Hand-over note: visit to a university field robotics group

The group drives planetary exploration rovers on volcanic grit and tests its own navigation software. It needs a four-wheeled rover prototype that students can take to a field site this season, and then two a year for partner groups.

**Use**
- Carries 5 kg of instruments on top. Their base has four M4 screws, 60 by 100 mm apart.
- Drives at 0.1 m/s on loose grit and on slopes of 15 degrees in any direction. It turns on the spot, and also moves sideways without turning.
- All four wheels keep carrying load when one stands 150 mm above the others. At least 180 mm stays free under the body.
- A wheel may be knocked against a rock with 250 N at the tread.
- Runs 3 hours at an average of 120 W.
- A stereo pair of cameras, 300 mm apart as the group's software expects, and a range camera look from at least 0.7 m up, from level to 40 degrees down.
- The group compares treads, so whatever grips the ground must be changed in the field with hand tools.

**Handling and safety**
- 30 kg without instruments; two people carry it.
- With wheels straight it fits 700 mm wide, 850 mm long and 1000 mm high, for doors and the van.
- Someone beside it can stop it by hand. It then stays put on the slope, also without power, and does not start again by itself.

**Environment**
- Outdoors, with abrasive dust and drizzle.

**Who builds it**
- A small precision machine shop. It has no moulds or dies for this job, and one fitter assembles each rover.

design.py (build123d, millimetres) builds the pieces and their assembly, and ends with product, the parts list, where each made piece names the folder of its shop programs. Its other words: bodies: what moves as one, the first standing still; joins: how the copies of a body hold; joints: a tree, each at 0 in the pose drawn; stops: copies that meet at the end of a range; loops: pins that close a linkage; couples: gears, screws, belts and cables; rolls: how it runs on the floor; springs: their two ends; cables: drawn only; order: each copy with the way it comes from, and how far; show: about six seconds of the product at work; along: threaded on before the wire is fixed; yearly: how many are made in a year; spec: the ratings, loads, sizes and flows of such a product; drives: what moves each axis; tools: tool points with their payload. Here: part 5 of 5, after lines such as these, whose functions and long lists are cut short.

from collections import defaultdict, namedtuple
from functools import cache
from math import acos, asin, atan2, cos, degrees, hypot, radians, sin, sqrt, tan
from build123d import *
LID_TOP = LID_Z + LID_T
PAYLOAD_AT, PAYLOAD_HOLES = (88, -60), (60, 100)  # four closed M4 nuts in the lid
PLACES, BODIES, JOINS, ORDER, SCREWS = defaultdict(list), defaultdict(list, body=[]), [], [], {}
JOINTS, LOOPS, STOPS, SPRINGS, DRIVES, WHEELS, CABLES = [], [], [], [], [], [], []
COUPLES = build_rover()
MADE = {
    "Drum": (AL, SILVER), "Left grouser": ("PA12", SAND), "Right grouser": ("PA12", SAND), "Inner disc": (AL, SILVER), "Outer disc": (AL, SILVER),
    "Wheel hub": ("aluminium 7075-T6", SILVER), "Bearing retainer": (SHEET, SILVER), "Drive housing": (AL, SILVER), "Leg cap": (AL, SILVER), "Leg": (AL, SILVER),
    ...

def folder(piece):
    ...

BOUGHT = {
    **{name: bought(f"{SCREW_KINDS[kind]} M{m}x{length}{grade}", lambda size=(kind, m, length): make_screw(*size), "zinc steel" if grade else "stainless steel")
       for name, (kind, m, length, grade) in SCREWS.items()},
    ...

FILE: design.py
product = {
    "name": "Four-wheel planetary exploration rover prototype",
    "yearly": 2,
    "pieces": {**{piece: {"folder": folder(piece), "material": material, "finish": finish} for piece, (material, finish) in MADE.items()},
               **{piece: entry for piece, (_, entry) in BOUGHT.items()}},
    "bodies": BODIES,
    "joins": JOINS,
    "joints": JOINTS,
    "loops": LOOPS,
    "stops": STOPS,
    "springs": SPRINGS,
    "couples": COUPLES,
    "drives": DRIVES,
    "rolls": {"along": [0, 1, 0], "wheels": WHEELS},
    "tools": [{"on": "Lid-1", "at": [*PAYLOAD_AT, LID_TOP], "payload_kg": 5}],
    # Supply: two packs of 25.2 V (21 to 29.4) and 8 Ah, each through a 15 A fuse and an ideal diode on the power board, so that neither feeds the other; each has its charging socket and 5 A fuse.
    # Motor rail 24 V, 6.1 A at peak: through the relay's first contact, a soft start, and a 3 A fuse each to five bus cables (24 V and return on two cores each, standby, brake, CAN).
    # The relay's coil lies in series with the stop button and with a transistor that needs the computer's ENABLE and the relay's own hold. After a stop only a new START,
    # the operator's command by radio, pulls it in. The soft start's transistor shuts with the coil, as a second cut; the computer reads the button and the motor contact.
    # Standby rail 24 V, 1 A: from the main switch to the five controllers and their sensors, which go on counting through a stop.
    # Brake rail 24 V, 0.4 A: from the standby rail through the relay's second contact; it lifts the four wheel brakes, which close at a stop or without power.
    # Each corner's driver board feeds its drive motor (0.53 A, limited to 1.04 A: 12 N m), its brake, and its steering motor (0.24 A, limited to 0.37 A: 8 N m),
    # and reads both encoders and the home switch; the fifth feeds the tilt motor, and reads its encoder, its home switch and the rockers' potentiometer.
    # Logic rail 24 V, 3.8 A with the standby rail on empty packs: through a 7.5 A blade fuse and the main switch to the converter; its 12 V, 5 A feeds the fans and the computer, and through this the radio,
    # the three cameras on the bar, and by USB the rear camera, the satellite receiver and the inertial unit.
    "cables": CABLES,
    "order": ORDER,
    "show": [
        {"move": {"roll": 400, "head tilt": -25}, "seconds": 2},
        {"move": {"right rocker": 6, "rear right suspension": 7.5, "front left suspension": 7.5}, "seconds": 1},
        {"move": {"right rocker": 0, "rear right suspension": 0, "front left suspension": 0, "head tilt": 15}, "seconds": 1},
        {"move": {"front right steering": 50, "rear left steering": 50, "front left steering": -50, "rear right steering": -50}, "seconds": 1.5},
        {"move": {"front right steering": 0, "rear left steering": 0, "front left steering": 0, "rear right steering": 0, "head tilt": 0}, "seconds": 1.5},
    ],
    "spec": {"grams": 30000, "volts": 25.2, "watts": 120, "run_hours": 3, "use": "vehicle, outdoor"},
}
